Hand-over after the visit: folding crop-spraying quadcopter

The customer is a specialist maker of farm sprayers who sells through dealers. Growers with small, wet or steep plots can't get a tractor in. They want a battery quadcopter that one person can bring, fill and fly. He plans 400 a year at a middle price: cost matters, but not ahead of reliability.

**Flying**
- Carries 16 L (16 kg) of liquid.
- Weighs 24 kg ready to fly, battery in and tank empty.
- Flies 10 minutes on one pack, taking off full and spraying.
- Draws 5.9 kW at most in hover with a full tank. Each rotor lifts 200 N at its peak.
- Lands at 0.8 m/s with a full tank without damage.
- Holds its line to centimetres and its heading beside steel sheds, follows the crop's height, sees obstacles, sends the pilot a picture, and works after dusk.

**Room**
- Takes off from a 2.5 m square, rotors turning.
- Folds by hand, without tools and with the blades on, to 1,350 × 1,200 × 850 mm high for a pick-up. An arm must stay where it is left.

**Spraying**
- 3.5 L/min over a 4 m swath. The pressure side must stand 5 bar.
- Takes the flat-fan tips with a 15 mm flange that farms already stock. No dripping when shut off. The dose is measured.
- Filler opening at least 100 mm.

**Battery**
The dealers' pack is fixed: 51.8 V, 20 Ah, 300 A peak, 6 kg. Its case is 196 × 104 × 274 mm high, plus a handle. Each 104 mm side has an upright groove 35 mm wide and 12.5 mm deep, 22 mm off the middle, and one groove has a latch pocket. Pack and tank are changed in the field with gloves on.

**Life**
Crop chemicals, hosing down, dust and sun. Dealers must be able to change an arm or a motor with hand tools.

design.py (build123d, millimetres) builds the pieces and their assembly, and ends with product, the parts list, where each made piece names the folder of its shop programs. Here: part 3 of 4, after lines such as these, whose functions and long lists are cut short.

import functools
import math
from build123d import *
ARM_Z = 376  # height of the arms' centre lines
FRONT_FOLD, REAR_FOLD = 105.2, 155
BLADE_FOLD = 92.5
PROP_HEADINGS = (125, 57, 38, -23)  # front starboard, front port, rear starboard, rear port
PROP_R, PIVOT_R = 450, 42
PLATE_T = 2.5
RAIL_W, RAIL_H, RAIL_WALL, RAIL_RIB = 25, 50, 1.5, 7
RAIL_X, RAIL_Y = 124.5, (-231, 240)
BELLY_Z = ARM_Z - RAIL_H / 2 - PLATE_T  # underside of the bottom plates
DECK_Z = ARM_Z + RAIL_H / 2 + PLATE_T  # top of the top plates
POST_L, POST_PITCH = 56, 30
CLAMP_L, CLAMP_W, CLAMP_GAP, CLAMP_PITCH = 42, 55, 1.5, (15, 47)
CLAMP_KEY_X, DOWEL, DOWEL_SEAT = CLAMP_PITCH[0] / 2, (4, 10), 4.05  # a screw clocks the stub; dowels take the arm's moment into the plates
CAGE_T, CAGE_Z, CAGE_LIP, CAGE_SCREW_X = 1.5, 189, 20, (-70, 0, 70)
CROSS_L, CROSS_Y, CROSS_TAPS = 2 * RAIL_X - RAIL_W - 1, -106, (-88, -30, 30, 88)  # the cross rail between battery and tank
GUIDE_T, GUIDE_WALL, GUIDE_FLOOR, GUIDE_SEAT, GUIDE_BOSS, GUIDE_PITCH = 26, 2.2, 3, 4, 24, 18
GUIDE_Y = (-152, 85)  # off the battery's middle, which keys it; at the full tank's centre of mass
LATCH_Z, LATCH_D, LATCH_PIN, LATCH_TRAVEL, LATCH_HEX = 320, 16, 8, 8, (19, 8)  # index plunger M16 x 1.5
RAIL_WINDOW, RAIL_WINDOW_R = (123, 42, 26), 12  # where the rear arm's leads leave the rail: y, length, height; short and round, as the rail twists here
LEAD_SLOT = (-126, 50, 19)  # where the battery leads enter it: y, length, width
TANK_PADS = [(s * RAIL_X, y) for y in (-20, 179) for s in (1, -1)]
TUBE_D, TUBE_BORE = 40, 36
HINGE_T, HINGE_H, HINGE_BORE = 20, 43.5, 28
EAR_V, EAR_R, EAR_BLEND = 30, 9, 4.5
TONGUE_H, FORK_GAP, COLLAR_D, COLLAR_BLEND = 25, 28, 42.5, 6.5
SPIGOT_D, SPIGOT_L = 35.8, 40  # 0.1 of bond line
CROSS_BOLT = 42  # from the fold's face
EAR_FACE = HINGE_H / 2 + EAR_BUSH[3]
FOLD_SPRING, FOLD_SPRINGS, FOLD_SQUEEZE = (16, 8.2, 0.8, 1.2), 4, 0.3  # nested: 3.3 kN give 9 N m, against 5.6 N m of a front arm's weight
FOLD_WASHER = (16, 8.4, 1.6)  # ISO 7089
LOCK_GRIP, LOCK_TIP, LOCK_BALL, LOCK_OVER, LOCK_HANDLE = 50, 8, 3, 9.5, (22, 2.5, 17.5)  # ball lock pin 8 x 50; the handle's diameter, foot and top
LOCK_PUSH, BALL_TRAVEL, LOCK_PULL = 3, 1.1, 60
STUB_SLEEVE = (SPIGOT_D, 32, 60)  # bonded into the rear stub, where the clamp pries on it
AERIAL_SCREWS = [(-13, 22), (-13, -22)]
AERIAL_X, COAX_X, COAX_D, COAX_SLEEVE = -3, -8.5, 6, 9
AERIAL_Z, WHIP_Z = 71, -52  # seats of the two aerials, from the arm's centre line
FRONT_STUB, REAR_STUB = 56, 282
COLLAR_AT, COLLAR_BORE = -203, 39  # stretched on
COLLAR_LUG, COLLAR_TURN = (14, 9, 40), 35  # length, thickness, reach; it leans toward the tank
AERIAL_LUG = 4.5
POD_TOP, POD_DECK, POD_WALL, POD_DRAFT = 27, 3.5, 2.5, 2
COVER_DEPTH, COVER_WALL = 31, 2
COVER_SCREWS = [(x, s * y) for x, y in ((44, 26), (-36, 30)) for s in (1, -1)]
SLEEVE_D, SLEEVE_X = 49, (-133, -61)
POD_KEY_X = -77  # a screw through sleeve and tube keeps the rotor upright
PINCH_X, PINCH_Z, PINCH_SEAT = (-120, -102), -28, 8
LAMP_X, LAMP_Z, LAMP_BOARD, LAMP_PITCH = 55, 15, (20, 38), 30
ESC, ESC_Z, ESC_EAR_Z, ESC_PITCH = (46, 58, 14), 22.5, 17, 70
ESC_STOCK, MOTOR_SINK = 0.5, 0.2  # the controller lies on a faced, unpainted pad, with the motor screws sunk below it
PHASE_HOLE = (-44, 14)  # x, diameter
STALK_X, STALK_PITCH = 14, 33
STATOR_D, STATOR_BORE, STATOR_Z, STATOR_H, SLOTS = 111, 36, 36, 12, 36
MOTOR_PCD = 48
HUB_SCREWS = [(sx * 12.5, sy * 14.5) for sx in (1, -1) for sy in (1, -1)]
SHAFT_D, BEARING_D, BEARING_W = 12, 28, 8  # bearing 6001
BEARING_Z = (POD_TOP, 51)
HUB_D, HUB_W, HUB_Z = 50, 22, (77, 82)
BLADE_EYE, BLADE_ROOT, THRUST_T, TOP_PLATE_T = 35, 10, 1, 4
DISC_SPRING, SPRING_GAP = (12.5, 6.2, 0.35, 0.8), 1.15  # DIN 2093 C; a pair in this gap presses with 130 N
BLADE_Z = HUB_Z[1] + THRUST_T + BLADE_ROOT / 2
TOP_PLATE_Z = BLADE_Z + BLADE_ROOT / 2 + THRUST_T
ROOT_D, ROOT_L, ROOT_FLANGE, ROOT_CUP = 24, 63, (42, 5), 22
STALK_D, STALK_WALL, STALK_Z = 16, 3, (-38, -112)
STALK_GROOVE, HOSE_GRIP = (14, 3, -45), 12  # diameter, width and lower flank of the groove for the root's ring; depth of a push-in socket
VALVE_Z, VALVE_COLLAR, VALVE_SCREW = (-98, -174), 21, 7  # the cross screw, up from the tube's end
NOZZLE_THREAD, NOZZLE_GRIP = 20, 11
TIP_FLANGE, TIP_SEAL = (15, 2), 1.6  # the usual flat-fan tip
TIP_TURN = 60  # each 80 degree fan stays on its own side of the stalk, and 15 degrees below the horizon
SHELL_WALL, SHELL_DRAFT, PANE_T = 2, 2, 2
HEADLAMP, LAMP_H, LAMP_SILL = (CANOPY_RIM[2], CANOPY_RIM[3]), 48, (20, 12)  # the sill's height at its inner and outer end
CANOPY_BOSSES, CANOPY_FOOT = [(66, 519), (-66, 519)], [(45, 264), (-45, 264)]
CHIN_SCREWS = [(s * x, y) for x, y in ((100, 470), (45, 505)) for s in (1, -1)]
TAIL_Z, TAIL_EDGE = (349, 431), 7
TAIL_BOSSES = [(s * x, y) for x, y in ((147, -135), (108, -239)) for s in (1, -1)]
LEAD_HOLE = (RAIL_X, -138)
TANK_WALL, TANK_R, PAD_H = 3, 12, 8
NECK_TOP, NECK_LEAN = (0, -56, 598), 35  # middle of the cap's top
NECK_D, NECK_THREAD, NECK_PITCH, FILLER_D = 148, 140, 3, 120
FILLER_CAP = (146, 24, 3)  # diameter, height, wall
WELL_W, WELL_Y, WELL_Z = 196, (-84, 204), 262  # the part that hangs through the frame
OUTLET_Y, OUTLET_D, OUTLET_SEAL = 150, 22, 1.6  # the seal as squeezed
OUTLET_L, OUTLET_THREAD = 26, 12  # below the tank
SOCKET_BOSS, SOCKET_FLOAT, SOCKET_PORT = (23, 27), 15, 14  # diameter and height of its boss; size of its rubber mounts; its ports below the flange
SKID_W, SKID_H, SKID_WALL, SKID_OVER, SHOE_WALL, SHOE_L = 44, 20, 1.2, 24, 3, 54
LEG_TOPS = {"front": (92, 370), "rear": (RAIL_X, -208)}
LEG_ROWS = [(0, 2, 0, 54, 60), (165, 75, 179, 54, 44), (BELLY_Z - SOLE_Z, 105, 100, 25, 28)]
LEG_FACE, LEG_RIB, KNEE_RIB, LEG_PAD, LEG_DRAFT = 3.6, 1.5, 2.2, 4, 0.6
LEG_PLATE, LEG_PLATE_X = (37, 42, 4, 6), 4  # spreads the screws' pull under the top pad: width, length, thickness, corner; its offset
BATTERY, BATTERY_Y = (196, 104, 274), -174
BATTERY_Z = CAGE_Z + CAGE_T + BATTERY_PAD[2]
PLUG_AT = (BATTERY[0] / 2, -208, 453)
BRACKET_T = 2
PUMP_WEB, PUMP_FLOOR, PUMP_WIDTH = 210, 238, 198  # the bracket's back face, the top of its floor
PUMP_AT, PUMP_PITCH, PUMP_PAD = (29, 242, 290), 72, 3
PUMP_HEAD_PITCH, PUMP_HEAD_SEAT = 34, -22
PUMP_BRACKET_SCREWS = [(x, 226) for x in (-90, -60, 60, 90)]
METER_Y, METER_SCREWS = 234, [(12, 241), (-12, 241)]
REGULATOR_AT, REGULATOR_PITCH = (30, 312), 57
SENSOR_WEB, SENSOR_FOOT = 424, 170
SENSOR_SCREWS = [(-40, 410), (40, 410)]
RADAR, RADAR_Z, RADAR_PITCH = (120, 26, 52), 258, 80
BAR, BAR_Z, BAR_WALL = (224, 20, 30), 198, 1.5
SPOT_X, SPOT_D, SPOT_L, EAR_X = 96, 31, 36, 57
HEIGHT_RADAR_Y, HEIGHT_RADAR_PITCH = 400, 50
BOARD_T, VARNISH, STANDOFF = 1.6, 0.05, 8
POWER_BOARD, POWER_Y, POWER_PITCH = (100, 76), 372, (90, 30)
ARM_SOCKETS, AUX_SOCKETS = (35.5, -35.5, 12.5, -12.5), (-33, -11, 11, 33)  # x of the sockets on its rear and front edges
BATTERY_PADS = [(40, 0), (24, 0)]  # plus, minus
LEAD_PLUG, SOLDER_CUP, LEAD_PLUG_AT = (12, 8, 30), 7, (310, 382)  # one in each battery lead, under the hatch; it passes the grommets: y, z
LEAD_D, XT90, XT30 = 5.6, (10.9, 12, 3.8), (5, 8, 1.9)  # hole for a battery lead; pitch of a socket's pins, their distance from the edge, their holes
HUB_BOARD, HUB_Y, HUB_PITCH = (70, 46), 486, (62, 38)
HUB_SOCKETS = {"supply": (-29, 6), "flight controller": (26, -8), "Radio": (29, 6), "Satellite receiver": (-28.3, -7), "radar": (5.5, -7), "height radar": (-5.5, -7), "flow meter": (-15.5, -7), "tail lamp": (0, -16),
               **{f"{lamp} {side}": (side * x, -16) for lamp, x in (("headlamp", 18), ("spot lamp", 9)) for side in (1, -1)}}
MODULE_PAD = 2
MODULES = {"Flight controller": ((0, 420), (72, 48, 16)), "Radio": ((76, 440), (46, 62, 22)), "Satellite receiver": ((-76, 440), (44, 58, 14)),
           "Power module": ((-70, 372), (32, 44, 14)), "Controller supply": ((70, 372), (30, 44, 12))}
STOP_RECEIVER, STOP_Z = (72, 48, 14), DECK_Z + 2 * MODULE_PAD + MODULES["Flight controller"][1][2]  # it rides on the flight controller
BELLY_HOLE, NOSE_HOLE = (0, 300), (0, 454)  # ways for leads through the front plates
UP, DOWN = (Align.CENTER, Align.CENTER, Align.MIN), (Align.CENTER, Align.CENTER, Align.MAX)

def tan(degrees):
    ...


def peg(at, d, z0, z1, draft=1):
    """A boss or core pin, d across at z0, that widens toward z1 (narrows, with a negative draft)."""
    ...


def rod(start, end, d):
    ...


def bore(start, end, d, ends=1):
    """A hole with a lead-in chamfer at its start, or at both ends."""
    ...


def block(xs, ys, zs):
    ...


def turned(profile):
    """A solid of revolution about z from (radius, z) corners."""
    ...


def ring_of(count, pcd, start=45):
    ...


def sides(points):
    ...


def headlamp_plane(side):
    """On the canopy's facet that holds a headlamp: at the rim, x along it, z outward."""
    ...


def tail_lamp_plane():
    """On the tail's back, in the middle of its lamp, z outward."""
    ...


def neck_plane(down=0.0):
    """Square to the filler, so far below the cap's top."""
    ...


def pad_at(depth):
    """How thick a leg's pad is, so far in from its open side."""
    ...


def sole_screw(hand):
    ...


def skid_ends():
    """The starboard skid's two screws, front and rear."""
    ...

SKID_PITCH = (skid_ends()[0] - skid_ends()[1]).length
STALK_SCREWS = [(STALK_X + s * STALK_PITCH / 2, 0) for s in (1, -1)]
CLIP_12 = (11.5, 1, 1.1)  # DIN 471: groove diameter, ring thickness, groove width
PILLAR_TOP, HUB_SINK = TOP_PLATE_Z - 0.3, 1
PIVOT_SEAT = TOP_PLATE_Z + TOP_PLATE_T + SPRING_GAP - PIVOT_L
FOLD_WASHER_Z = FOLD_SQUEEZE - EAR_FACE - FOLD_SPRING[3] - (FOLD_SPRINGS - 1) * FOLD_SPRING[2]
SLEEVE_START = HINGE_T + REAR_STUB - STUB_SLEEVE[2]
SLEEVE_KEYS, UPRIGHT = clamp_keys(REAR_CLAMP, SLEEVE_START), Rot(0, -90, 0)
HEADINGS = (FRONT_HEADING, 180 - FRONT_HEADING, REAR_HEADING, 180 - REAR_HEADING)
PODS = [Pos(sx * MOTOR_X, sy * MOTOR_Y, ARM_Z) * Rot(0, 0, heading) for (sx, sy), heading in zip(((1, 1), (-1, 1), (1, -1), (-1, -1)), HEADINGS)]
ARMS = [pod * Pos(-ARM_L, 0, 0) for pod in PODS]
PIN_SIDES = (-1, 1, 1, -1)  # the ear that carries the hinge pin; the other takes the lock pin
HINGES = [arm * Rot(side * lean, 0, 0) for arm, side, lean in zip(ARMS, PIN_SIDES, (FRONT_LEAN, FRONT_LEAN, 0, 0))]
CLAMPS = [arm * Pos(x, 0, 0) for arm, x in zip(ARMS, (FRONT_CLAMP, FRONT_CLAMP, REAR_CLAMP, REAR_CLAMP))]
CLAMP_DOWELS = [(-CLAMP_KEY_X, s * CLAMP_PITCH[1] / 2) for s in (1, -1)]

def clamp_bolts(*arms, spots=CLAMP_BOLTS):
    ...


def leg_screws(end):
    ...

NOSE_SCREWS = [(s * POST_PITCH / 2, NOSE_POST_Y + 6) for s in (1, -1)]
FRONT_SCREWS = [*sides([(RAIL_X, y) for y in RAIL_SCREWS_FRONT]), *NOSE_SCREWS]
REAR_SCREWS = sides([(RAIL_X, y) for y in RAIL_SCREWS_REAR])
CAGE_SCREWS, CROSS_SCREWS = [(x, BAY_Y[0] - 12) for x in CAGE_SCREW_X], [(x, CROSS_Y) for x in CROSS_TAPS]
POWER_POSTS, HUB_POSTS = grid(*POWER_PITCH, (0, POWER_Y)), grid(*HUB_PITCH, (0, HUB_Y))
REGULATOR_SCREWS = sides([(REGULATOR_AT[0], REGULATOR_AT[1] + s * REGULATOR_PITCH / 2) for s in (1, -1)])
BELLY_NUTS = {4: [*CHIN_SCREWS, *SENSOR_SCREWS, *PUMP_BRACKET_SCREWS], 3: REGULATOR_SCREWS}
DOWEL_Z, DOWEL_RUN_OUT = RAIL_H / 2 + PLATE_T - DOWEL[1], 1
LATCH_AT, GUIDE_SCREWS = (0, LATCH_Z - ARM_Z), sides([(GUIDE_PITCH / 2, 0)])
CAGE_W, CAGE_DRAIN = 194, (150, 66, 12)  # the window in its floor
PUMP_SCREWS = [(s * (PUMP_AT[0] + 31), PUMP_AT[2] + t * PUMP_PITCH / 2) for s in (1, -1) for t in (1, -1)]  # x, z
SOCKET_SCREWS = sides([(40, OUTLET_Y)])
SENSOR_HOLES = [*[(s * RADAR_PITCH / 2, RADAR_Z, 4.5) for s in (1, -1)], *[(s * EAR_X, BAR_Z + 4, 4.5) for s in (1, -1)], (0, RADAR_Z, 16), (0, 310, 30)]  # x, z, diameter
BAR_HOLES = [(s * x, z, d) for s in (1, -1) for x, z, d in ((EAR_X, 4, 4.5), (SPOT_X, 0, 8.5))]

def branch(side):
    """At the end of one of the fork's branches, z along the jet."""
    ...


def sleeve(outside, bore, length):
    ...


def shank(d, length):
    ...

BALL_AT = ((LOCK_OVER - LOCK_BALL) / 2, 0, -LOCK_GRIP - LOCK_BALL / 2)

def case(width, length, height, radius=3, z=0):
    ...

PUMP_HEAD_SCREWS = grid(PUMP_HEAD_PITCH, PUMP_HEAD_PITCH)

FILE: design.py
def make_pump_head():
    """Inlet below, outlet above. It fits the crank case either way up, so both pumps draw from below."""
    with BuildPart() as head:
        add([Rot(0, 90, 0) * case(52, 50, 34, 9, -25), rod((0, 0, -38), (0, 0, 38), 14)])
        add([rod((0, 0, -38), (0, 0, -24), 9), rod((0, 0, 38), (0, 0, 24), 6)], mode=Mode.SUBTRACT)
        add([rod((-25, *at), (x, *at), d) for at in PUMP_HEAD_SCREWS for x, d in ((PUMP_HEAD_SEAT, 7), (9, 3.4))], mode=Mode.SUBTRACT)
    return head.part


def make_pump_rotor():
    with BuildPart() as rotor:
        add([rod((9.1, 0, 0), (87.5, 0, 0), 6), rod((36, 0, 0), (74, 0, 0), 24), rod((12, 1.5, 0), (20, 1.5, 0), 19)])  # shaft, magnets, eccentric
    return rotor.part


def meter_outlet(side):
    """On the flow meter's corner, z toward the front arm."""
    return Plane(Vector(side * 24, 250, ARM_Z), x_dir=(0, 0, 1), z_dir=(ARMS[side < 0] * Pos(1, 0, 0)).position - ARMS[side < 0].position).location


def make_flow_meter():
    floor = BELLY_Z + PLATE_T
    with BuildPart() as meter:
        add(Pos(0, METER_Y, floor) * case(76, 30, 36, 5))
        for s in (1, -1):
            add([peg((s * PUMP_AT[0], PUMP_AT[1]), 13, floor + 1, BELLY_Z - 3, 0), meter_outlet(s) * peg((0, 0), 15, -14, 0, 0)])
            add(meter_outlet(s) * block((-20, 20), (-20, 20), (0, 20)), mode=Mode.SUBTRACT)
            add(meter_outlet(s) * peg((0, 0), 8, -10, 0, 0), mode=Mode.SUBTRACT)
        add([peg(at, 3, floor, floor + 8, 0) for at in METER_SCREWS], mode=Mode.SUBTRACT)
    return meter.part


def make_hose_splitter():
    with BuildPart() as tee:
        add([peg((0, 0), 8, -10, 1, 0), case(27, 13, 10, 6, 1), *[peg((s * 7, 0), 13, 11, 26, 0) for s in (1, -1)]])
        add([peg((0, 0), 5, -10, 7, 0), rod((-7, 0, 6), (7, 0, 6), 5), *[peg((s * 7, 0), d, z, 26, 0) for s in (1, -1) for d, z in ((6, 4), (8.1, 26 - HOSE_GRIP))]], mode=Mode.SUBTRACT)
    return tee.part


def make_tank_outlet():
    """Strainer inside, self-closing valve in the spigot; the tank's floor lies on z = 0, and the seal under the flange."""
    w = TANK_WALL + OUTLET_SEAL
    with BuildPart() as outlet:
        add(turned([(5, -OUTLET_L), (8, -OUTLET_L), (9, 2 - OUTLET_L), (9, -OUTLET_THREAD), (11, -OUTLET_THREAD), (11, w), (17, w), (17, w + 3), (14, w + 3), (14, w + 24), (0, w + 24), (0, w + 22), (12, w + 22), (12, w + 3), (5, w + 1)]))
        with Locations((0, 0, w + 12)), PolarLocations(13, 8):
            Box(6, 5, 16, mode=Mode.SUBTRACT)
    return outlet.part


def make_tank_socket():
    """Floats on two rubber mounts under the pump bracket's floor, with a port for each pump."""
    (d, top), z = SOCKET_BOSS, -SOCKET_PORT
    with BuildPart() as socket:
        add([case(2 * SOCKET_SCREWS[0][0] + 16, 18, 6, 8, -6), *[rod((s * 9, 0, z), (s * 9, 26, z), 14) for s in (1, -1)]])
        add(turned([(0, z - 10), (15, z - 10), (15, 0), (d / 2, 0), (d / 2, top - 1.5), (d / 2 - 1, top), (0, top)]))
        add([bore((0, 0, top), (0, 0, z - 5), 18.2), *[rod((s * 8, 0, z), (s * 8, 26, z), 8) for s in (1, -1)]], mode=Mode.SUBTRACT)
        add([peg((x, 0), 4, 0, -6, 0) for x, _ in SOCKET_SCREWS], mode=Mode.SUBTRACT)
    return socket.part


def make_mount_stud():
    return turned([(0, 1.5), (SOCKET_FLOAT / 2, 1.5), (SOCKET_FLOAT / 2, 0), *shank(4, 10)])


def make_mount_rubber():
    return peg((0, 0), SOCKET_FLOAT, 1.5, SOCKET_FLOAT - 1.5, 0) - peg((0, 0), 6.2, SOCKET_FLOAT - 6, SOCKET_FLOAT, 0)


def make_mount_nut():
    return turned([(r, SOCKET_FLOAT - z) for r, z in ((2, 0), (SOCKET_FLOAT / 2, 0), (SOCKET_FLOAT / 2, 1.5), (3.1, 1.5), (3.1, 6), (0, 6), (0, 5), (2, 5))])


def make_drip_valve():
    top, low = VALVE_Z
    with BuildPart() as valve:
        add(turned([(0, top), (VALVE_COLLAR / 2, top), (VALVE_COLLAR / 2, top - 14), (13.5, top - 15), (13.5, top - 22), (10, top - 23), (10, low + 14), (16.5, low + 12), (16.5, low + 6), (13, low + 5), (13, low),
                    (NOZZLE_THREAD / 2, low), (NOZZLE_THREAD / 2, low - NOZZLE_GRIP), (0, low - NOZZLE_GRIP)]))
        z = top - 34
        add([rod((0, 0, z), (0, 14, z), 26), rod((0, 12, z), (0, 26, z), 33), rod((0, 0, z), (0, -16, z), 18)])  # diaphragm chamber and cap
        add([rod((u, 13, z + w), (u, 25, z + w), 3) for u, w in ring_of(10, 33, 0)])  # the cap's ribs
        add([peg((0, 0), STALK_D + 0.1, top, STALK_Z[1], 0), peg((0, 0), 8.1, top, STALK_Z[1] - HOSE_GRIP, 0), peg((0, 0), 6, top, low - NOZZLE_GRIP, 0)], mode=Mode.SUBTRACT)
        add(rod((0, 0, STALK_Z[1] + VALVE_SCREW), (0, VALVE_COLLAR, STALK_Z[1] + VALVE_SCREW), 3.2), mode=Mode.SUBTRACT)
    return valve.part


def make_nozzle_tip():
    d, t = TIP_FLANGE
    return turned([(3, 0), (d / 2, 0), (d / 2, t), (5, t), (5, t + 7), (4, t + 8), (0.6, t + 8), (0.6, t + 5), (3, t + 3)]) - block((-0.6, 0.6), (-6, 6), (t + 6.5, t + 8))


def make_rtk_aerial():
    return turned([(0, 46), (12, 46), (14, 44), (14, 0), *shank(8, 9)])


def make_whip_aerial():
    return turned([(0, 142), (3.5, 142), (5, 140), (5.5, 10), (7.5, 8), (7.5, 0), *shank(6, 8)])


def make_radar():
    """Its back is on z = 0; two camera eyes flank the radome."""
    w, depth, h = RADAR
    with BuildPart() as radar:
        add(case(w, h, depth, 16))
        add([Pos(s * 38, -8, depth - 2) * sleeve(22, 14, 2) for s in (1, -1)], mode=Mode.SUBTRACT)
        add([peg((s * RADAR_PITCH / 2, 0), 4, 0, 8, 0) for s in (1, -1)], mode=Mode.SUBTRACT)
    return radar.part


def make_height_radar():
    return case(66, 40, 14, 6) - [peg((s * HEIGHT_RADAR_PITCH / 2, 0), 4, 0, 8, 0) for s in (1, -1)]


def make_spot_lamp():
    return turned([(0, SPOT_L - 1), (SPOT_D / 2 - 2, SPOT_L - 1), (SPOT_D / 2 - 2, SPOT_L), (SPOT_D / 2, SPOT_L), (SPOT_D / 2, 3), (SPOT_D / 2 - 3, 0), *shank(8, BAR[1] + 7)])


def grommet(hole, bore, panel):
    """The panel's top face lies on z = 0."""
    r = hole / 2
    return turned([(bore / 2, 2), (r + 2.5, 2), (r + 2.5, 0), (r, 0), (r, -panel), (r + 1.5, -panel), (r + 1, -panel - 2), (bore / 2, -panel - 2)])


def make_lead_plug():
    d, lead, length = LEAD_PLUG
    with BuildPart() as plug:
        Cylinder(d / 2, length, align=UP)
        add([peg((0, 0), lead, 0, SOLDER_CUP, 0), peg((0, 0), lead, length, length - SOLDER_CUP, 0)], mode=Mode.SUBTRACT)
    return plug.part


def make_vent():
    return turned([(1, 1.5), (6, 1), (6, 0), (4, 0), (4, -3), (4.5, -3), (3.6, -6), (1, -6)])


# ================================================================ Where everything goes, in the order of assembly

# Every screw in a tapped hole or a clinch nut is fitted with threadlocker.
PLACES, BODIES, JOINS, JOINTS, STOPS, DRIVES, ORDER = {}, {"frame": []}, [], [], [], [], []
ARM_NAMES = ("front starboard", "front port", "rear starboard", "rear port")
SPINS = (1, -1, -1, 1)  # anticlockwise from above
HOME, FLIP, BELOW = Location(), Rot(180, 0, 0), (0, 0, -1)


def point(place, *at):
    return [round(v, 3) for v in (place * Pos(*at)).position]


def heading(place, *way):
    return [round(v, 6) for v in ((place * Pos(*way)).position - place.position).normalized()]


def facing(at, way):
    return Plane(at, z_dir=way).location


def above(spots, z, frame=HOME):
    return [frame * Pos(*at, z) for at in spots]

def beneath(spots, z, frame=HOME):
    return [frame * Pos(*at, z) * FLIP for at in spots]


def note(piece, place, body="frame"):
    """One more copy of a piece; gives its name."""
    PLACES.setdefault(piece, []).append(place)
    BODIES.setdefault(body, []).append(f"{piece}-{len(PLACES[piece])}")
    return BODIES[body][-1]


def fit(steps, piece, places, body="frame", way=(0, 0, 1), travel=25, **more):
    """Puts copies in place, each from its own direction "way"; those that come the same way share a step."""
    names = []
    for place in places if isinstance(places, list) else [places]:
        names.append(note(piece, place, body))
        if len(names) > 1 and steps[-1]["from"] == heading(place, *way):
            steps[-1]["put"].append(names[-1])
        else:
            steps.append({"put": [names[-1]], "from": heading(place, *way), "travel": travel, **more})
    return names if isinstance(places, list) else names[0]


def fit_unit(steps, place, parts, way=(0, 0, 1), travel=25):
    """Puts a bought unit in place: parts are (piece, body)."""
    names = [note(piece, place, body) for piece, body in parts]
    steps.append({"put": names, "from": heading(place, *way), "travel": travel})
    return names


def fit_group(steps, name, group, way, travel, **more):
    steps += [{"group": name, "steps": group}, {"put": ["@" + name], "from": list(way), "travel": travel, **more}]


def join(how, one, *others):
    JOINS.extend([one, other, how] for other in others)


def joint(name, kind, on, place, at, axis, **more):
    JOINTS.append({"name": name, "type": kind, "on": on, "moves": name, "at": point(place, *at), "axis": heading(place, *axis), **more})


FORKS, LATCHES = [], {"battery": [], "tank": []}
FLOOR_Z, CEILING_Z = BELLY_Z + PLATE_T, DECK_Z - PLATE_T
POWER_Z, HUB_BOARD_Z = FLOOR_Z + STANDOFF, DECK_Z + STANDOFF
SOCKET_Z = PUMP_FLOOR - BRACKET_T - SOCKET_FLOAT


def guide_place(side, y):
    return Plane((side * (RAIL_X - RAIL_W / 2), y, ARM_Z), x_dir=(0, -side, 0), z_dir=(-side, 0, 0)).location


def fit_latch(held, side):
    """Its knob is under the rail; pulled and turned, it stays open."""
    name, place = f"{held} latch {'starboard' if side > 0 else 'port'}", guide_place(side, GUIDE_Y[held == "tank"]) * Pos(*LATCH_AT) * FLIP
    LATCHES[held].append((name, fit_unit(ORDER, place, [("Latch body", "frame"), ("Latch plunger", name)], travel=40)[1], side))
    joint(name, "slide", "frame", place, (0, 0, 0), (0, 0, 1), range=[0, LATCH_TRAVEL])


def fit_rail(side):
    rail, steps = Pos(side * RAIL_X, 0, ARM_Z) * Rot(0, 90 - 90 * side, 0), []
    join("glue", fit(steps, "Side rail", rail), fit(steps, "Rail grommet", rail * Plane((0, RAIL_Y[1], 0), x_dir=(1, 0, 0), z_dir=(0, 1, 0)).location, travel=10),
         fit(steps, "Window liner", rail * Plane.YZ.offset(RAIL_W / 2).location * Pos(RAIL_WINDOW[0], 0, 0), travel=10))
    if side < 0:  # where the tail lamp's lead enters
        join("glue", "Side rail-2", fit(steps, "Rail grommet", rail * Plane((0, RAIL_Y[0], 0), x_dir=(1, 0, 0), z_dir=(0, -1, 0)).location, travel=10))
    for y in GUIDE_Y:
        fit(steps, "Bay guide", guide_place(side, y))
        fit(steps, "Guide screw", above(GUIDE_SCREWS, GUIDE_SEAT, guide_place(side, y)), travel=35)
    fit_group(ORDER, f"rail {side}", steps, (0, 0, 1), 30)


def fit_stub(k):
    hinge, steps, clamp_at = HINGES[k], [], CLAMPS[k] * Rot(180 * (k % 2), 0, 0)
    inward, lock_ear = ARMS[k] * Rot(0, 0, 180), [(0, -PIN_SIDES[k] * EAR_V)]
    FORKS.append(fit(steps, "Hinge fork", hinge))
    join("press", FORKS[k], *fit(steps, "Ear bush", beneath([(0, EAR_V), (0, -EAR_V)], -HINGE_H / 2, hinge) + above(lock_ear, HINGE_H / 2, hinge), travel=10))
    join("glue", FORKS[k], fit(steps, "Fold liner", hinge * Rot(0, 90, 0), travel=15))
    stub = fit(steps, "Front stub" if k < 2 else "Rear stub", inward * Pos(HINGE_T, 0, 0), way=(1, 0, 0), travel=SPIGOT_L + 5)
    join("glue", stub, FORKS[k])
    if k >= 2:
        fit(steps, "Tube screw", beneath([(-CROSS_BOLT, 0)], -TUBE_D / 2, hinge))
        join("glue", stub, fit(steps, "Stub sleeve", inward * Pos(SLEEVE_START, 0, 0) * UPRIGHT.inverse(), travel=STUB_SLEEVE[2] + 5))
        join("press", stub, fit(steps, "Root collar", ARMS[k] * Pos(COLLAR_AT, 0, 0) * Rot(PIN_SIDES[k] * COLLAR_TURN, 0, 0) * Rot(0, 90, 0), way=BELOW, travel=115))
    clamp = fit(steps, "Arm clamp", clamp_at, way=(-1, 0, 0), travel=50)
    join("clamp", stub, clamp)
    fit(steps, "Key screw", clamp_at * facing((CLAMP_KEY_X, -CLAMP_W / 2, 0), (0, -1, 0)), travel=15)
    join("press", clamp, *fit(steps, "Clamp dowel", above(CLAMP_DOWELS, DOWEL_Z, clamp_at) + beneath(CLAMP_DOWELS, -DOWEL_Z, clamp_at), travel=12))
    fit_group(ORDER, f"{ARM_NAMES[k]} stub", steps, (0, 0, 1), 50)


def socket_place(x, edge):
    """A plugged socket on the power board's rear (-1) or front (1) edge, y toward its leads."""
    return Pos(x, POWER_Y + edge * (POWER_BOARD[1] / 2 - 4), POWER_Z + BOARD_T) * Rot(0, 0, 90 - 90 * edge)


def fit_frame():
    belly = fit(ORDER, "Front bottom plate", Pos(0, 0, BELLY_Z))
    for d, spots in BELLY_NUTS.items():
        join("press", belly, *fit(ORDER, f"Clinch nut M{d}", above(spots, FLOOR_Z), travel=8))
    for side in (1, -1):
        fit_rail(side)
    fit(ORDER, "Frame post", [*above(sides([LEG_TOPS["front"]]), ARM_Z), Pos(0, NOSE_SCREWS[0][1], ARM_Z) * Rot(0, 0, 90)])
    fit(ORDER, "Rear bottom plate", Pos(0, 0, BELLY_Z), way=BELOW, travel=55)
    fit(ORDER, "Cross rail", Pos(0, CROSS_Y, ARM_Z) * Rot(0, 0, 90))
    fit(ORDER, "Frame screw", beneath(FRONT_SCREWS + REAR_SCREWS, BELLY_Z))
    for k in range(4):
        fit_stub(k)
    fit(ORDER, "Standoff", above(POWER_POSTS, FLOOR_Z))
    fit(ORDER, "Standoff screw", beneath(POWER_POSTS, BELLY_Z))
    steps = []
    board = fit(steps, "Power board", Pos(0, POWER_Y, POWER_Z))
    join("solder", board, *fit(steps, "Arm power plug", [socket_place(x, -1) for x in ARM_SOCKETS]), *fit(steps, "Small power plug", [socket_place(x, 1) for x in AUX_SOCKETS]))  # only the sockets are soldered; each is drawn with its plug in it
    tray = fit(steps, "Board tray", Pos(0, POWER_Y, POWER_Z), way=BELOW)
    steps.append({"put": [note("Potting", Pos(0, POWER_Y, POWER_Z))], "in_place": "poured"})
    join("glue", "Potting-1", board, tray)
    fit_group(ORDER, "power board", steps, (0, 0, 1), 50)
    fit(ORDER, "Board screw", above(POWER_POSTS, POWER_Z + BOARD_T))
    fit(ORDER, "Lead plug", [Plane((x, *LEAD_PLUG_AT), x_dir=(0, 0, 1), z_dir=(0, 1, 0)).location for x, _ in BATTERY_PADS], way=(1, 0, 0))
    fit(ORDER, "Flow meter", HOME, travel=45)
    fit(ORDER, "Small screw", beneath(METER_SCREWS, BELLY_Z))
    join("press", "Flow meter-1", *fit(ORDER, "Hose splitter", [meter_outlet(s) for s in (1, -1)], travel=12))  # push-in collets hold the stems
    steps = []
    join("press", fit(steps, "Front top plate", Pos(0, 0, CEILING_Z)), *fit(steps, "Clinch nut M4", beneath(CANOPY_FOOT, CEILING_Z), travel=8))
    fit(steps, "Standoff", above(HUB_POSTS, DECK_Z))
    fit(steps, "Standoff screw", beneath(HUB_POSTS, CEILING_Z))
    fit_group(ORDER, "deck", steps, (0, 0, 1), 40)
    join("glue", fit(ORDER, "Rear top plate", Pos(0, 0, CEILING_Z)), fit(ORDER, "Lead liner", Pos(RAIL_X, LEAD_SLOT[0], DECK_Z) * Rot(0, 0, 90), travel=15))
    fit(ORDER, "Frame screw", above(FRONT_SCREWS + REAR_SCREWS + CROSS_SCREWS + leg_screws("front") + leg_screws("rear"), DECK_Z))
    fit(ORDER, "Clamp bolt", above(clamp_bolts(0, 1, 2, 3), DECK_Z), travel=70)
    fit(ORDER, "Nut M4", beneath(clamp_bolts(0, 1, 2, 3), BELLY_Z))
    fit(ORDER, "Battery cage", HOME, way=BELOW)
    fit(ORDER, "Frame screw", beneath(CROSS_SCREWS, BELLY_Z - CAGE_T))
    fit(ORDER, "Cage screw", beneath(CAGE_SCREWS, BELLY_Z - CAGE_T))
    for at in CAGE_SCREWS:
        fit(ORDER, "Nut M4", Pos(*at, FLOOR_Z), travel=15)
    join("glue", "Battery cage-1", *fit(ORDER, "Battery pad", above(sides([((CAGE_W + CAGE_DRAIN[0]) / 4, BATTERY_Y)]), CAGE_Z + CAGE_T)))
    for held, side in (("battery", 1), ("tank", 1), ("tank", -1)):
        fit_latch(held, side)
    for pad in fit(ORDER, "Tank pad", above(TANK_PADS, DECK_Z)):
        join("glue", pad, "Rear top plate-1" if PLACES["Tank pad"][int(pad[-1]) - 1].position.Y < 0 else "Front top plate-1")


def fit_electronics():
    fit(ORDER, "Hub board", Pos(0, HUB_Y, HUB_BOARD_Z))
    fit(ORDER, "Board screw", above(HUB_POSTS, HUB_BOARD_Z + BOARD_T))
    for name, (at, _) in MODULES.items():
        pads = fit(ORDER, "Module pad", [Pos(*at, DECK_Z)])
        join("glue", "Front top plate-1", *pads)
        join("glue", fit(ORDER, name, Pos(*at, DECK_Z + MODULE_PAD)), *pads)
    at = MODULES["Flight controller"][0]
    pads = fit(ORDER, "Module pad", [Pos(*at, STOP_Z - MODULE_PAD)])
    join("glue", "Flight controller-1", *pads)
    join("glue", fit(ORDER, "Stop receiver", Pos(*at, STOP_Z)), *pads)
    fit(ORDER, "Pump regulator", beneath(sides([REGULATOR_AT]), BELLY_Z))
    fit(ORDER, "Small screw", beneath(REGULATOR_SCREWS, BELLY_Z - 2))


def pump_place(side):
    return Pos(side * PUMP_AT[0], *PUMP_AT[1:]) * Rot(0, 90 - 90 * side, 0)


def fit_pumps():
    fit(ORDER, "Pump bracket", HOME, way=BELOW)
    fit(ORDER, "Screw M4x8", beneath(PUMP_BRACKET_SCREWS, BELLY_Z - BRACKET_T))
    for side, name in ((1, "starboard pump"), (-1, "port pump")):
        fit(ORDER, "Pump pad", Plane((side * (PUMP_AT[0] + 31), PUMP_WEB + BRACKET_T, PUMP_AT[2]), x_dir=(1, 0, 0), z_dir=(0, 1, 0)).location, travel=8)
        steps = []
        parts = fit_unit(steps, pump_place(side), [("Pump case", "frame"), ("Pump rotor", name)])
        fit(steps, "Pump head", pump_place(side) * Rot(90 - 90 * side, 0, 0), way=(-1, 0, 0))
        fit(steps, "Pump head screw", [pump_place(side) * facing((PUMP_HEAD_SEAT, *at), (-1, 0, 0)) for at in PUMP_HEAD_SCREWS], travel=45)
        fit_group(ORDER, name, steps, BELOW, 100)
        joint(name, "hinge", "frame", pump_place(side), (55, 0, 0), (1, 0, 0))
        DRIVES.append({"joint": name, "by": parts, "rated": 0.15, "peak": 0.3, "speed": 21000})
    fit(ORDER, "Screw M4x10", [facing((x, PUMP_WEB, z), (0, -1, 0)) for x, z in PUMP_SCREWS])
    steps = []
    fit(steps, "Tank socket", Pos(0, OUTLET_Y, SOCKET_Z))
    for place in above(SOCKET_SCREWS, SOCKET_Z):
        join("glue", *fit_unit(steps, place, [(f"Socket mount {part}", "frame") for part in ("rubber", "stud", "nut")]))  # the rubber is bonded to both plates
    fit_group(ORDER, "tank socket", steps, BELOW, 25)
    fit(ORDER, "Socket screw", above(SOCKET_SCREWS, PUMP_FLOOR))


def fit_sensors():
    front, back, steps = SENSOR_WEB + BRACKET_T, (0, -1, 0), []
    forward = lambda x, y, z: Plane((x, y, z), x_dir=(-1, 0, 0), z_dir=(0, 1, 0)).location
    fit(steps, "Sensor bracket", HOME)
    fit(steps, "Radar", forward(0, front, RADAR_Z))
    fit(steps, "Screw M4x8", [facing((x, SENSOR_WEB, z), back) for x, z, _ in SENSOR_HOLES[:2]])
    fit(steps, "Height radar", beneath([(0, HEIGHT_RADAR_Y)], SENSOR_FOOT - BRACKET_T / 2))
    fit(steps, "Screw M4x8", above(sides([(HEIGHT_RADAR_PITCH / 2, HEIGHT_RADAR_Y)]), SENSOR_FOOT + BRACKET_T / 2))
    fit(steps, "Lamp bar", Pos(0, front + BAR[1] / 2, BAR_Z), way=(0, 1, 0))
    for x, z, _ in BAR_HOLES:
        fit(steps, "Bar spacer", forward(x, front + BAR_WALL + 0.1, BAR_Z + z), way=(-x, 0, 0), travel=70)
    fit(steps, "Bar ear", [Pos(x, front + BAR[1], z) for x, z, _ in SENSOR_HOLES[2:4]], way=(0, 1, 0))
    fit(steps, "Bar bolt", [forward(x, front + BAR[1] + BRACKET_T, z) for x, z, _ in SENSOR_HOLES[2:4]], travel=35)
    fit(steps, "Nut M4", [facing((x, SENSOR_WEB, z), back) for x, z, _ in SENSOR_HOLES[2:4]])
    fit(steps, "Spot lamp", [forward(s * SPOT_X, front + BAR[1], BAR_Z) for s in (1, -1)], travel=30)
    fit(steps, "Thin nut M8", [facing((s * SPOT_X, front, BAR_Z), back) for s in (1, -1)])
    fit_group(ORDER, "sensors", steps, BELOW, 40)
    fit(ORDER, "Screw M4x8", beneath(SENSOR_SCREWS, BELLY_Z - BRACKET_T))


def fit_covers():
    steps = []
    canopy = fit(steps, "Canopy", HOME)
    for side in (1, -1):
        pane_at = headlamp_plane(side).location * Pos(0, (LAMP_H + 3) / 2, -SHELL_WALL) * FLIP
        lens = fit(steps, "Headlamp lens", pane_at, travel=8)
        join("glue", lens, canopy, fit(steps, "Light module", pane_at * Pos(0, -6, PANE_T), travel=8))
    fit_group(ORDER, "canopy", steps, (0, 0, 1), 120)
    fit(ORDER, "Cover screw", beneath(CANOPY_BOSSES, CEILING_Z), travel=70)
    fit(ORDER, "Screw M4x8", above(CANOPY_FOOT, DECK_Z + SHELL_WALL))
    fit(ORDER, "Chin", HOME, way=BELOW)
    fit(ORDER, "Screw M4x8", beneath(CHIN_SCREWS, BELLY_Z - SHELL_WALL), travel=45)
    steps = []
    tail = fit(steps, "Tail surround", HOME)
    pane_at = Pos(0, SHELL_WALL, 0) * tail_lamp_plane().location * FLIP
    join("glue", fit(steps, "Tail lens", pane_at, travel=8), tail, fit(steps, "Light module", pane_at * Pos(0, 0, PANE_T), travel=8))
    join("snap", tail, fit(steps, "Grommet", Pos(*LEAD_HOLE, TAIL_Z[1])))
    fit_group(ORDER, "tail", steps, (0, 0, 1), 70)
    fit(ORDER, "Cover screw", beneath(TAIL_BOSSES, CEILING_Z), travel=70)


def fit_landing_gear(side):
    steps, legs, pad = [], [], pad_at(LEG_ROWS[0][4] / 2 - LEG_PAD)
    front, rear = (Vector(side * p.X, p.Y, SHOE_WALL) for p in skid_ends())
    skid_at = Plane((front + rear) / 2, x_dir=(front - rear).cross(Vector(0, 0, 1)), z_dir=(0, 0, 1)).location
    skid = fit(steps, "Skid", skid_at)
    join("crimp", skid, *fit(steps, "Rivet nut", above([(0, s * SKID_PITCH / 2) for s in (1, -1)], SKID_H, skid_at), travel=15))
    for (x, y), turn, hand in zip(LEG_TOPS.values(), (0, 180), (side, -side)):
        leg = Pos(side * x, y, BELLY_Z) * Rot(0, 0, turn)
        legs.append(leg)
        plate = leg * Pos(0, 0, -pad) * Rot(-LEG_DRAFT, 0, 0) * Rot(0, 0, 90 - 90 * hand) * FLIP
        join("glue", fit(steps, "Leg A" if hand > 0 else "Leg B", leg), fit(steps, "Leg plate", plate, way=(0, hand, 0), travel=55))
        fit(steps, "Leg screw", above([sole_screw(hand)], pad_at(LEG_ROWS[2][4] / 2) - LEG_ROWS[2][0], leg), travel=21)
        shoe = skid_at * Rot(0, 0, turn) * Plane((0, SKID_PITCH / 2 + SKID_OVER + SHOE_WALL - SHOE_L, 0), x_dir=(-1, 0, 0), z_dir=(0, 1, 0)).location
        join("press", skid, fit(steps, "Shoe", shoe, travel=SHOE_L))
    ORDER.extend([{"group": f"landing gear {side}", "steps": steps}, {"put": [f"@landing gear {side}"], "path": [[0, 0, -35], [side * 160, 0, 0]]}])
    for leg in legs:
        screws = [note("Leg screw", leg * Pos(0, y, -pad - LEG_PLATE[2] - (y + 3) * tan(LEG_DRAFT)) * FLIP) for y in (-POST_PITCH / 2, POST_PITCH / 2)]
        ORDER.append({"put": screws, "path": [[0, 0, -21], [18 * v for v in heading(leg, 0, -1, 0)], [0, 0, -40]]})


def fit_motor(steps, k):
    pod, arm, rotor, stator_steps, rotor_steps, motor_steps = PODS[k], f"{ARM_NAMES[k]} fold", f"{ARM_NAMES[k]} rotor", [], [], []
    hub = hub_place(k)
    carrier = fit(stator_steps, "Stator carrier", pod, arm)
    bearing = lambda group, z: fit_unit(group, pod * Pos(0, 0, z), [("Bearing outer ring", arm), ("Bearing inner ring", rotor)], BELOW, 35)
    upper = bearing(stator_steps, BEARING_Z[1])
    stator = fit_unit(stator_steps, pod, [("Stator core", arm), ("Stator winding", arm)], travel=35)[0]
    bell = fit(rotor_steps, "Motor bell", hub, rotor)
    magnets = fit(rotor_steps, "Magnet ring", hub, rotor, BELOW, 30)
    shaft = fit(rotor_steps, "Rotor shaft", hub, rotor, travel=52)
    fit(rotor_steps, "Shaft spacer", hub * Pos(0, 0, BEARING_Z[1] + BEARING_W), rotor, BELOW, 45)
    fit_group(motor_steps, f"stator {k + 1}", stator_steps, (0, 0, 1), 10)
    fit_group(motor_steps, f"rotor {k + 1}", rotor_steps, (0, 0, 1), 42)  # a tube anvil in the carrier's open bore backs the upper inner ring
    fit(motor_steps, "Bearing spacer", pod * Pos(0, 0, BEARING_Z[0] + BEARING_W), arm, BELOW, 30)
    lower = bearing(motor_steps, BEARING_Z[0])  # pressed on both rings at once, with the shaft's head on the anvil and the carrier held by its foot
    join("snap", shaft, fit(motor_steps, "Shaft circlip", hub * Pos(0, 0, POD_TOP - CLIP_12[1] - 0.05), rotor, BELOW, 6))
    fit_group(steps, f"motor {k + 1}", motor_steps, (0, 0, 1), 15)
    fit(steps, "Motor screw", beneath(ring_of(4, MOTOR_PCD), ESC_Z + MOTOR_SINK, pod), arm)
    join("press", carrier, upper[0], lower[0])
    join("press", shaft, upper[1], lower[1], bell)
    join("glue", carrier, stator)
    join("glue", bell, magnets)
    joint(rotor, "hinge", arm, pod, (0, 0, STATOR_Z), (0, 0, SPINS[k]))
    DRIVES.append({"joint": rotor, "by": [stator, magnets], "rated": 4.5, "peak": 7.5, "speed": 23760})  # 0.095 N m/A at 80 A; hover takes 3.96 N m at 2,900 rpm


def hub_place(k):
    return PODS[k] * Rot(0, 0, PROP_HEADINGS[k] - HEADINGS[k])


def stalk_place(k):
    """Under the pod, turned so that the two nozzles spray across the line of flight."""
    return PODS[k] * Pos(STALK_X, 0, -COVER_DEPTH) * Rot(0, 0, -HEADINGS[k])


def fit_stalk(steps, k):
    stalk, arm, group = stalk_place(k), f"{ARM_NAMES[k]} fold", []
    fit(group, "Drip valve", stalk, arm)
    tube = fit(group, "Stalk tube", stalk * Pos(0, 0, STALK_Z[1]), arm)
    fit(group, "Valve screw", stalk * facing((0, VALVE_COLLAR / 2, STALK_Z[1] + VALVE_SCREW), (0, 1, 0)), arm, travel=10)
    fit(group, "Nozzle seal", stalk * Pos(0, 0, VALVE_Z[1] - NOZZLE_GRIP - TIP_SEAL - 0.2), arm, BELOW)
    fit(group, "Nozzle fork", stalk, arm, BELOW)
    for side in (1, -1):
        end = stalk * branch(side)
        fit(group, "Nozzle seal", end * Pos(0, 0, -0.2), arm)
        fit(group, "Nozzle tip", end * Pos(0, 0, TIP_SEAL) * Rot(0, 0, TIP_TURN), arm)
        fit(group, "Nozzle cap", end, arm)
    fit_group(steps, f"stalk {k + 1}", group, BELOW, 30)
    join("snap", tube, f"Stalk root-{k + 1}")  # the root is stretched over the tube, and its ring sits in the groove


def fit_pod(steps, k):
    pod, arm, cover_steps = PODS[k], f"{ARM_NAMES[k]} fold", []
    join("snap", fit(steps, "Motor mount", pod, arm), fit(steps, "Phase grommet", pod * Pos(PHASE_HOLE[0], 0, POD_TOP), arm))
    fit_motor(steps, k)
    fit(steps, "Speed controller", pod * Pos(0, 0, ESC_Z) * FLIP, arm)  # on the mount's pad, with thermal paste
    fit(steps, "Small screw", beneath([(0, s * ESC_PITCH / 2) for s in (1, -1)], ESC_EAR_Z - 2, pod), arm)
    fit(steps, "Lamp board", pod * Pos(LAMP_X, 0, LAMP_Z) * FLIP, arm)
    fit(steps, "Small screw", beneath([(LAMP_X, s * LAMP_PITCH / 2) for s in (1, -1)], LAMP_Z - BOARD_T, pod), arm)
    fit(steps, "Pod lens", pod, arm, BELOW, 30)
    fit(cover_steps, "Pod cover", pod, arm)
    fit(cover_steps, "Stalk root", pod * Pos(STALK_X, 0, -COVER_DEPTH), arm, BELOW)
    fit(cover_steps, "Stalk screw", beneath(STALK_SCREWS, -COVER_DEPTH - ROOT_FLANGE[1], pod), arm, travel=14)
    fit(cover_steps, "Nut M3", above(STALK_SCREWS, COVER_WALL - COVER_DEPTH, pod), arm)
    fit_group(steps, f"pod cover {k + 1}", cover_steps, BELOW, 35)
    fit(steps, "Pod screw", beneath(COVER_SCREWS, -COVER_WALL, pod), arm, travel=40)
    fit_stalk(steps, k)


def fit_lock(k):
    """The ball lock pin goes in from below; its balls catch over the upper ear until the button is pressed."""
    lock, ear = f"{ARM_NAMES[k]} lock", -PIN_SIDES[k] * EAR_V
    place, (button, *balls) = HINGES[k] * Pos(0, ear, -EAR_FACE) * FLIP, released(k)
    parts = [note("Lock pin", place, lock), note("Lock handle", place, lock), note("Lock button", place, button)]
    seats = [place * Rot(0, 0, turn) * Pos(*BALL_AT) for turn in (0, 180)]
    aside = {note("Lock ball", seat, ball): [BALL_TRAVEL * v for v in heading(seat, -1, 0, 0)] for seat, ball in zip(seats, balls)}
    ORDER.append({"put": [*parts, *aside], "from": heading(place, 0, 0, 1), "travel": LOCK_PULL, "aside": aside})
    joint(lock, "slide", "frame", HINGES[k], (0, ear, 0), BELOW, range=[0, LOCK_PULL], comes_out=True, after=released(k), holds_by=[f"Lock ball-{2 * k + 1}", f"Ear bush-{3 * k + 3}"])
    joint(button, "slide", lock, place, (0, 0, LOCK_HANDLE[2]), BELOW, range=[0, LOCK_PUSH])
    for seat, ball in zip(seats, balls):
        joint(ball, "slide", lock, seat, (0, 0, 0), (-1, 0, 0), range=[0, BALL_TRAVEL])


def fit_arm(k):
    hinge, side, arm, steps, pod_steps = HINGES[k], PIN_SIDES[k], f"{ARM_NAMES[k]} fold", [], []
    ears, outward, pivot = [(0, EAR_V), (0, -EAR_V)], heading(hinge, 1, 0, 0), hinge * Pos(0, side * EAR_V, 0)
    tongue = fit(steps, "Hinge tongue", hinge, arm)
    join("press", tongue, *fit(steps, "Hinge bush", above(ears, TONGUE_H / 2, hinge), arm, travel=12), *fit(steps, "Plain bush", above(ears, -TONGUE_H / 2, hinge), arm, BELOW, 12))
    brake, buffer = fit(steps, "Friction washer", pivot * Pos(0, 0, -FORK_GAP / 2), arm, BELOW, 12), fit(steps, "Fold liner", hinge * Rot(0, -90, 0), arm, travel=15)
    tube = fit(steps, "Arm tube", hinge * Pos(HINGE_T, 0, 0), arm, (1, 0, 0), SPIGOT_L + 5)
    fit(steps, "Tube screw", beneath([(CROSS_BOLT, 0)], -TUBE_D / 2, hinge), arm)
    fit_pod(pod_steps, k)
    fit_group(steps, f"pod {k + 1}", pod_steps, outward, 70)
    fit(steps, "Screw M4x8", beneath([(POD_KEY_X, 0)], -SLEEVE_D / 2, PODS[k]), arm, travel=12)
    fit(steps, "Pinch screw", [PODS[k] * facing((x, PINCH_SEAT, PINCH_Z), (0, 1, 0)) for x in PINCH_X], arm)
    fit_group(ORDER, f"{ARM_NAMES[k]} arm", steps, outward, 30)
    fit(ORDER, "Hinge pin", pivot, travel=65)
    for n in range(FOLD_SPRINGS):
        fit(ORDER, "Fold spring", pivot * Pos(0, 0, FOLD_SQUEEZE / 2 - EAR_FACE - FOLD_SPRING[3] - n * FOLD_SPRING[2]), way=BELOW, travel=18)
    fit(ORDER, "Fold washer", pivot * Pos(0, 0, FOLD_WASHER_Z) * FLIP, travel=15)
    fit(ORDER, "Fold nut", pivot * Pos(0, 0, FOLD_WASHER_Z - FOLD_WASHER[2]) * FLIP, travel=15)
    if k < 2:
        fit(ORDER, "Small screw", beneath([AERIAL_SCREWS[side > 0]], -HINGE_H / 2, hinge), travel=10)  # holds the lock pin's lanyard
    join("glue", tongue, tube, brake, buffer)
    join("clamp", tube, f"Motor mount-{k + 1}")
    fold = FRONT_FOLD if k < 2 else REAR_FOLD
    joint(arm, "hinge", "frame", pivot, (0, 0, 0), (0, 0, side), range=[0, fold], holds_by=[brake, FORKS[k]],
          after={**stowed(k), **({} if k < 2 else {**stowed(k - 2), f"{ARM_NAMES[k - 2]} fold": FRONT_FOLD})})
    STOPS.append({"joint": arm, "at": 0, "between": [buffer, f"Fold liner-{k + 1}"]})
    STOPS.append({"joint": arm, "at": fold, "between": [tongue, FORKS[k]] if k >= 2 else [tongue, "Front top plate-1"]})


def released(k):
    return {f"{ARM_NAMES[k]} lock {part}": travel for part, travel in (("button", LOCK_PUSH), ("ball 1", BALL_TRAVEL), ("ball 2", BALL_TRAVEL))}


def stowed(k, turns=0):
    """The lock pin out, the hub across the arm and both blades along it: inward in front, outward at the rear."""
    across_arm = (PROP_HEADINGS[k] - HEADINGS[k] + 180) % 360 - 180
    way = math.copysign(90, across_arm)
    blade = way if k < 2 else -way
    return {**released(k), f"{ARM_NAMES[k]} lock": LOCK_PULL, f"{ARM_NAMES[k]} rotor": 360 * turns + SPINS[k] * (way - across_arm), f"{ARM_NAMES[k]} blade 1": blade, f"{ARM_NAMES[k]} blade 2": -blade}


def fit_aerials(k):
    hinge = HINGES[k]
    for way, mount, aerial, nut, seat in ((1, "Aerial mount", "Satellite aerial", "Thin nut M8", AERIAL_Z), (-1, "Whip mount", "Whip aerial", "Thin nut M6", WHIP_Z)):
        outer, inner, steps = (above, beneath)[::way] + ([],)
        join("press", FORKS[k], fit(ORDER, "Coax sleeve", outer([(COAX_X, 0)], way * (HINGE_H / 2 - COAX_SLEEVE), hinge)[0], travel=12))
        fit(steps, mount, hinge)
        fit(steps, aerial, outer([(AERIAL_X, 0)], seat, hinge))
        fit(steps, nut, inner([(AERIAL_X, 0)], seat - 2 * way, hinge), travel=50)
        fit_group(ORDER, f"{mount} {k - 1}", steps, (0, 0, way), 30)
        fit(ORDER, "Aerial screw", outer(AERIAL_SCREWS, way * (HINGE_H / 2 + AERIAL_LUG), hinge), travel=12)


def fit_propeller(k):
    hub, rotor = hub_place(k), f"{ARM_NAMES[k]} rotor"
    pivots = [hub * Rot(0, 0, turn) * Pos(PIVOT_R, 0, 0) for turn in (0, 180)]
    at = lambda z: [pivot * Pos(0, 0, z) for pivot in pivots]
    steps = []
    yoke = fit(steps, "Hub yoke", hub, rotor)
    washers = fit(steps, "Thrust washer", at(HUB_Z[1]), rotor)
    for n, pivot in enumerate(pivots):
        name, moulding = f"{ARM_NAMES[k]} blade {n + 1}", []
        insert = fit(moulding, "Blade sleeve", pivot * Pos(0, 0, BLADE_Z - BLADE_ROOT / 2), name)
        blade = fit(moulding, "Blade CCW" if SPINS[k] > 0 else "Blade CW", pivot * Pos(0, 0, BLADE_Z), name)
        join("overmould", blade, insert)
        fit_group(steps, name, moulding, (0, 0, 1), 25)
        joint(name, "hinge", rotor, pivot, (0, 0, BLADE_Z), (0, 0, 1), range=[-BLADE_FOLD, BLADE_FOLD], holds_by=[washers[n], blade])
        STOPS.extend({"joint": name, "at": s * BLADE_FOLD, "between": [blade, yoke]} for s in (1, -1))
    fit(steps, "Thrust washer", at(TOP_PLATE_Z - THRUST_T), rotor)
    fit(steps, "Hub plate", hub * Pos(0, 0, TOP_PLATE_Z), rotor)
    rims = at(TOP_PLATE_Z + TOP_PLATE_T + SPRING_GAP / 2)
    fit(steps, "Disc spring", [place * FLIP for place in rims], rotor, BELOW)
    fit(steps, "Disc spring", rims, rotor)
    fit(steps, "Pivot screw", at(PIVOT_SEAT), rotor, travel=30)
    fit(steps, "Pivot nut", [place * FLIP for place in at(HUB_Z[0])], rotor)
    fit_group(ORDER, f"propeller {k + 1}", steps, (0, 0, 1), 20)
    fit(ORDER, "Hub screw", above(HUB_SCREWS, HUB_Z[1] - HUB_SINK, hub), rotor)


def drop_in(body, piece, steps, travel):
    """The tank and the battery slide down their guides until the latches' pins spring in. Each pin bears 800 N."""
    latches = LATCHES[body]
    fit_group(ORDER, body, steps, (0, 0, 1), travel, aside={pin: [side * LATCH_TRAVEL, 0, 0] for _, pin, side in latches})
    joint(body, "slide", "frame", HOME, (0, GUIDE_Y[body == "tank"], ARM_Z), (0, 0, 1), range=[0, travel], comes_out=True, holds_by=[latches[0][1], piece],
          after={name: LATCH_TRAVEL for name, *_ in latches})

def fit_tank():
    steps, outlet_steps, cap_steps, floor, neck = [], [], [], Pos(0, OUTLET_Y, WELL_Z), neck_plane().location
    join("weld", fit(steps, "Tank", HOME, "tank"), fit(steps, "Neck ring", neck, "tank"))  # spin weld
    way_out = Vector(NECK_TOP) + neck_plane().z_dir * 60 - Vector(0, OUTLET_Y, WELL_Z + 42)
    fit(outlet_steps, "Tank outlet", floor, "tank")
    fit(outlet_steps, "Outlet seal", floor * Pos(0, 0, TANK_WALL - 0.2), "tank", BELOW, 45)
    steps += [{"group": "outlet", "steps": outlet_steps}, {"put": ["@outlet"], "path": [[0, 0, 42], list(way_out)]}]
    fit(steps, "Outlet nut", floor, "tank", BELOW, 40)
    cap = fit(cap_steps, "Filler cap", neck, "filler cap")
    fit(cap_steps, "Cap seal", neck * Pos(0, 0, -FILLER_CAP[2] - 2.25), "filler cap", BELOW)
    join("snap", cap, fit(cap_steps, "Cap vent", neck, "filler cap"))
    join("press", cap, "Cap seal-1")  # it lies in the groove behind the thread
    fit_group(steps, "filler cap", cap_steps, heading(neck, 0, 0, 1), 30)
    joint("filler cap", "screw", "tank", neck, (0, 0, 0), (0, 0, 1), pitch=NECK_PITCH, range=[0, 360 * 6.5], comes_out=True)
    drop_in("tank", "Tank-1", steps, 200)


def fit_battery():
    steps = []
    fit(steps, "Battery", Pos(0, BATTERY_Y, BATTERY_Z), "battery")
    drop_in("battery", "Battery-1", steps, 250)
    fit(ORDER, "Battery plug", Pos(*PLUG_AT), "battery plug", (1, 0, 0), 15)
    joint("battery plug", "slide", "battery", Pos(*PLUG_AT), (0, 0, 0), (1, 0, 0), range=[0, 15], loose=True)


fit_frame()
fit_electronics()
fit_pumps()
fit_sensors()
for arm_number in range(4):
    fit_arm(arm_number)
for arm_number in (2, 3):
    fit_aerials(arm_number)
for arm_number in range(4):
    fit_lock(arm_number)
fit_covers()
for starboard in (1, -1):
    fit_landing_gear(starboard)
for arm_number in range(4):
    fit_propeller(arm_number)
fit_tank()
fit_battery()


# ================================================================ Cables and hoses

CABLES = []
RED, BLACK, GREY, HOSE = "red rubber", "black rubber", "dark grey rubber", "#202428 plastic"
LANES = {"hose": (0, -7), "plus": (5.5, 6), "minus": (-5.5, 6), "signal": (-8.5, -1)}  # across and up, inside an arm
HATCH_Y, UNDER_DECK, OVER_DECK = 352, 391, DECK_Z + MODULE_PAD + 7
STOP_LEADS = STOP_Z + 8.5  # height of the leads at the stop receiver
RAIL_TURN = RAIL_WINDOW[0] + 19  # where the leads turn toward the rail's window


# Inside each tube the leads lie with a heat-set coil of the hose. It gives 110 mm to the fold, which takes 104, and draws them back.
SLACK = (62, 87, 5, 12.7)  # start, pitch, length in pitches, radius


def lay(d, finish, *points):
    """A lead along straight runs with bends of just over three diameters; a point is (x, y, z), or (body, place, x, y, z)."""
    bodies = [p[0] if isinstance(p[0], str) else "frame" for p in points]
    spots = [Vector(point(*p[1:]) if isinstance(p[0], str) else p) for p in points]
    ways = [(b - a).normalized() for a, b in zip(spots, spots[1:])]
    through = [(bodies[0], spots[0], ways[0])]
    for body, spot, before, after in zip(bodies[1:], spots[1:], ways, ways[1:]):
        reach = 3.15 * d * tan(before.get_angle(after) / 2)
        through += [(body, spot - before * reach, before), (body, spot + after * reach, after)] if reach > 0.5 else [(body, spot, after)]
    through.append((bodies[-1], spots[-1], ways[-1]))
    CABLES.append({"d": d, "finish": finish, "through": [[body, [round(v, 2) for v in at], [round(v, 4) for v in way]] for body, at, way in through]})


def slacken(k, lane):
    """Winds the lead that was laid last into the coil inside its arm; it eases in and out over one pitch."""
    (start, pitch, length, radius), (u, w), body, through = SLACK, LANES[lane], f"{ARM_NAMES[k]} fold", CABLES[-1]["through"]

    def spot(t):
        end = max(0, min(t, length - t))
        wound = end / 2 - math.sin(math.pi * end) / math.tau if end < 1 else end - 0.5
        angle = math.atan2(w, u) + math.tau * (wound if t < length / 2 else -wound)
        r = math.hypot(u, w) + (radius - math.hypot(u, w)) * math.sin(math.pi / 2 * min(1, end)) ** 2
        return Vector(point(ARMS[k], start + pitch * t, r * math.cos(angle), r * math.sin(angle)))

    coil = [[body, [round(v, 2) for v in spot(t)], [round(v, 4) for v in (spot(t + 0.01) - spot(t - 0.01)).normalized()]] for t in (n / 6 for n in range(6 * length + 1))]
    first = [entry[0] for entry in through].index(body) + 1
    through[first:first] = coil


def down_rail(side, x, z):
    """From the front of the frame back through a rail, to its window."""
    return [(side * (RAIL_X + x), 260, z), (side * (RAIL_X + x), RAIL_TURN - 1.5 * x, z)]


def along_arm(k, lane):
    """Through the stub, the fold and the tube into the pod."""
    u, w = LANES[lane]
    arm, mouth = f"{ARM_NAMES[k]} fold", -HINGE_T - (FRONT_STUB + 18 if k < 2 else REAR_STUB + 8)
    return [*[("frame", ARMS[k], x, u, w) for x in (mouth, -HINGE_T - 10)], (arm, ARMS[k], HINGE_T + 10, u, w), (arm, PODS[k], SLEEVE_X[1] + 6, u, w)]


def wire_arm(k):
    side, rear, arm, pod = (1, -1)[k % 2], k >= 2, f"{ARM_NAMES[k]} fold", PODS[k]
    plug_y, plug_z, inner = POWER_Y - POWER_BOARD[1] / 2 - 26, POWER_Z + BOARD_T + 5, -ESC[0] / 2
    for lane, finish, pole in (("plus", RED, 1), ("minus", BLACK, -1)):
        x, out = ARM_SOCKETS[k] - XT90[0] / 2 * pole, side * pole
        start = [(x, 260, 356), (side * 60, 260, 356), *down_rail(side, 3 + 3 * out, 382)] if rear else [(x, 278 - 3 * out, plug_z + 8)]
        lay(5, finish, (x, plug_y, plug_z), *start, *along_arm(k, lane), (arm, pod, inner - 10, 14 * pole, 13), (arm, pod, inner, 14 * pole, 13))
        slacken(k, lane)
    x = side * (6 + 8 * rear)
    start = [(x, 262, UNDER_DECK + 1.5), *down_rail(side, -4, 389)] if rear else [(x, 280, UNDER_DECK)]
    lay(3, GREY, (x, 396, STOP_LEADS), (x, 386, STOP_LEADS), (x, HATCH_Y, OVER_DECK), (x, HATCH_Y - 24, UNDER_DECK), *start, *along_arm(k, "signal"), (arm, pod, inner - 8, -21, 12), (arm, pod, inner, -21, 12))
    slacken(k, "signal")
    outlet = ("frame", meter_outlet(side), 7 if rear else -7, 0, 26 - HOSE_GRIP)
    start = [(*outlet[:-1], 40), (side * (RAIL_X + 1), 261, 378), (side * (RAIL_X + 1), RAIL_TURN, 372)] if rear else []
    lay(8, HOSE, outlet, *start, *along_arm(k, "hose")[:-1], (arm, pod, STALK_X, 0, LANES["hose"][1] + 1), (arm, stalk_place(k), 0, 0, STALK_Z[1] - HOSE_GRIP))
    slacken(k, "hose")
    for x, y in ring_of(3, 4.4, 0):  # phases
        lay(3.5, BLACK, (arm, pod, inner, 2.5 * y, 11), (arm, pod, PHASE_HOLE[0] + x, y, 11), (arm, pod, PHASE_HOLE[0] + x, y, STATOR_Z - 4))
    lay(2, GREY, (arm, pod, -inner, 0, 10), (arm, pod, LAMP_X - 16, 0, 10), (arm, pod, LAMP_X - 7, 0, LAMP_Z - BOARD_T - 1))
    hinge, ear, (x, y) = HINGES[k], -PIN_SIDES[k] * EAR_V, AERIAL_SCREWS[PIN_SIDES[k] > 0]  # the lock pin's lanyard
    lay(1, BLACK, (f"{ARM_NAMES[k]} lock", hinge, -LOCK_HANDLE[0] / 2, ear, -35), (f"{ARM_NAMES[k]} lock", hinge, -23, ear, -35), (f"{ARM_NAMES[k]} lock", hinge, -23, ear, -62),
        ("frame", hinge, x, y, -62), ("frame", hinge, x, y, -HINGE_H / 2 - 3 - AERIAL_LUG * rear))


def wire_aerials(k):
    side = (1, -1)[k % 2]
    for way, stud, module in ((1, AERIAL_Z - 9, "Satellite receiver"), (-1, WHIP_Z + 8, "Radio")):
        (x, y), (w, l, _) = MODULES[module]
        edge, lane, turn = x - math.copysign(w / 2, x), 9 * side, math.copysign(24 + 2 * side, x)
        lay(2.8, BLACK, ("frame", HINGES[k], AERIAL_X, 0, stud), ("frame", HINGES[k], COAX_X, 0, 28 * way), ("frame", HINGES[k], COAX_X, 0, way), ("frame", HINGES[k], -60, lane, way),
            ("frame", HINGES[k], -HINGE_T - REAR_STUB - 8, lane, way), *down_rail(side, 6, ARM_Z + way)[::-1], (side * 70, 260, UNDER_DECK + 3), (turn, 280, UNDER_DECK + 3),
            (turn, HATCH_Y - 30, UNDER_DECK + 3), (turn, HATCH_Y, OVER_DECK + 16), (edge + math.copysign(12 + 3 * side, x), y - l / 2 - 18, OVER_DECK + 16),
            (edge + math.copysign(12 + 3 * side, x), y - l / 2 - 8, OVER_DECK + 2), (edge + math.copysign(12 + 3 * side, x), y - l / 2, OVER_DECK + 2))


def socket(name, above=6):
    x, y = HUB_SOCKETS[name]
    return x, HUB_Y + y, HUB_BOARD_Z + BOARD_T + above


def to_hub(name):
    """Up through the deck and down into its socket on the hub board."""
    x, _, z = socket(name, 18)
    return [(x, NOSE_HOLE[1], 372), (x, NOSE_HOLE[1], z), socket(name, 18), socket(name, 4)]
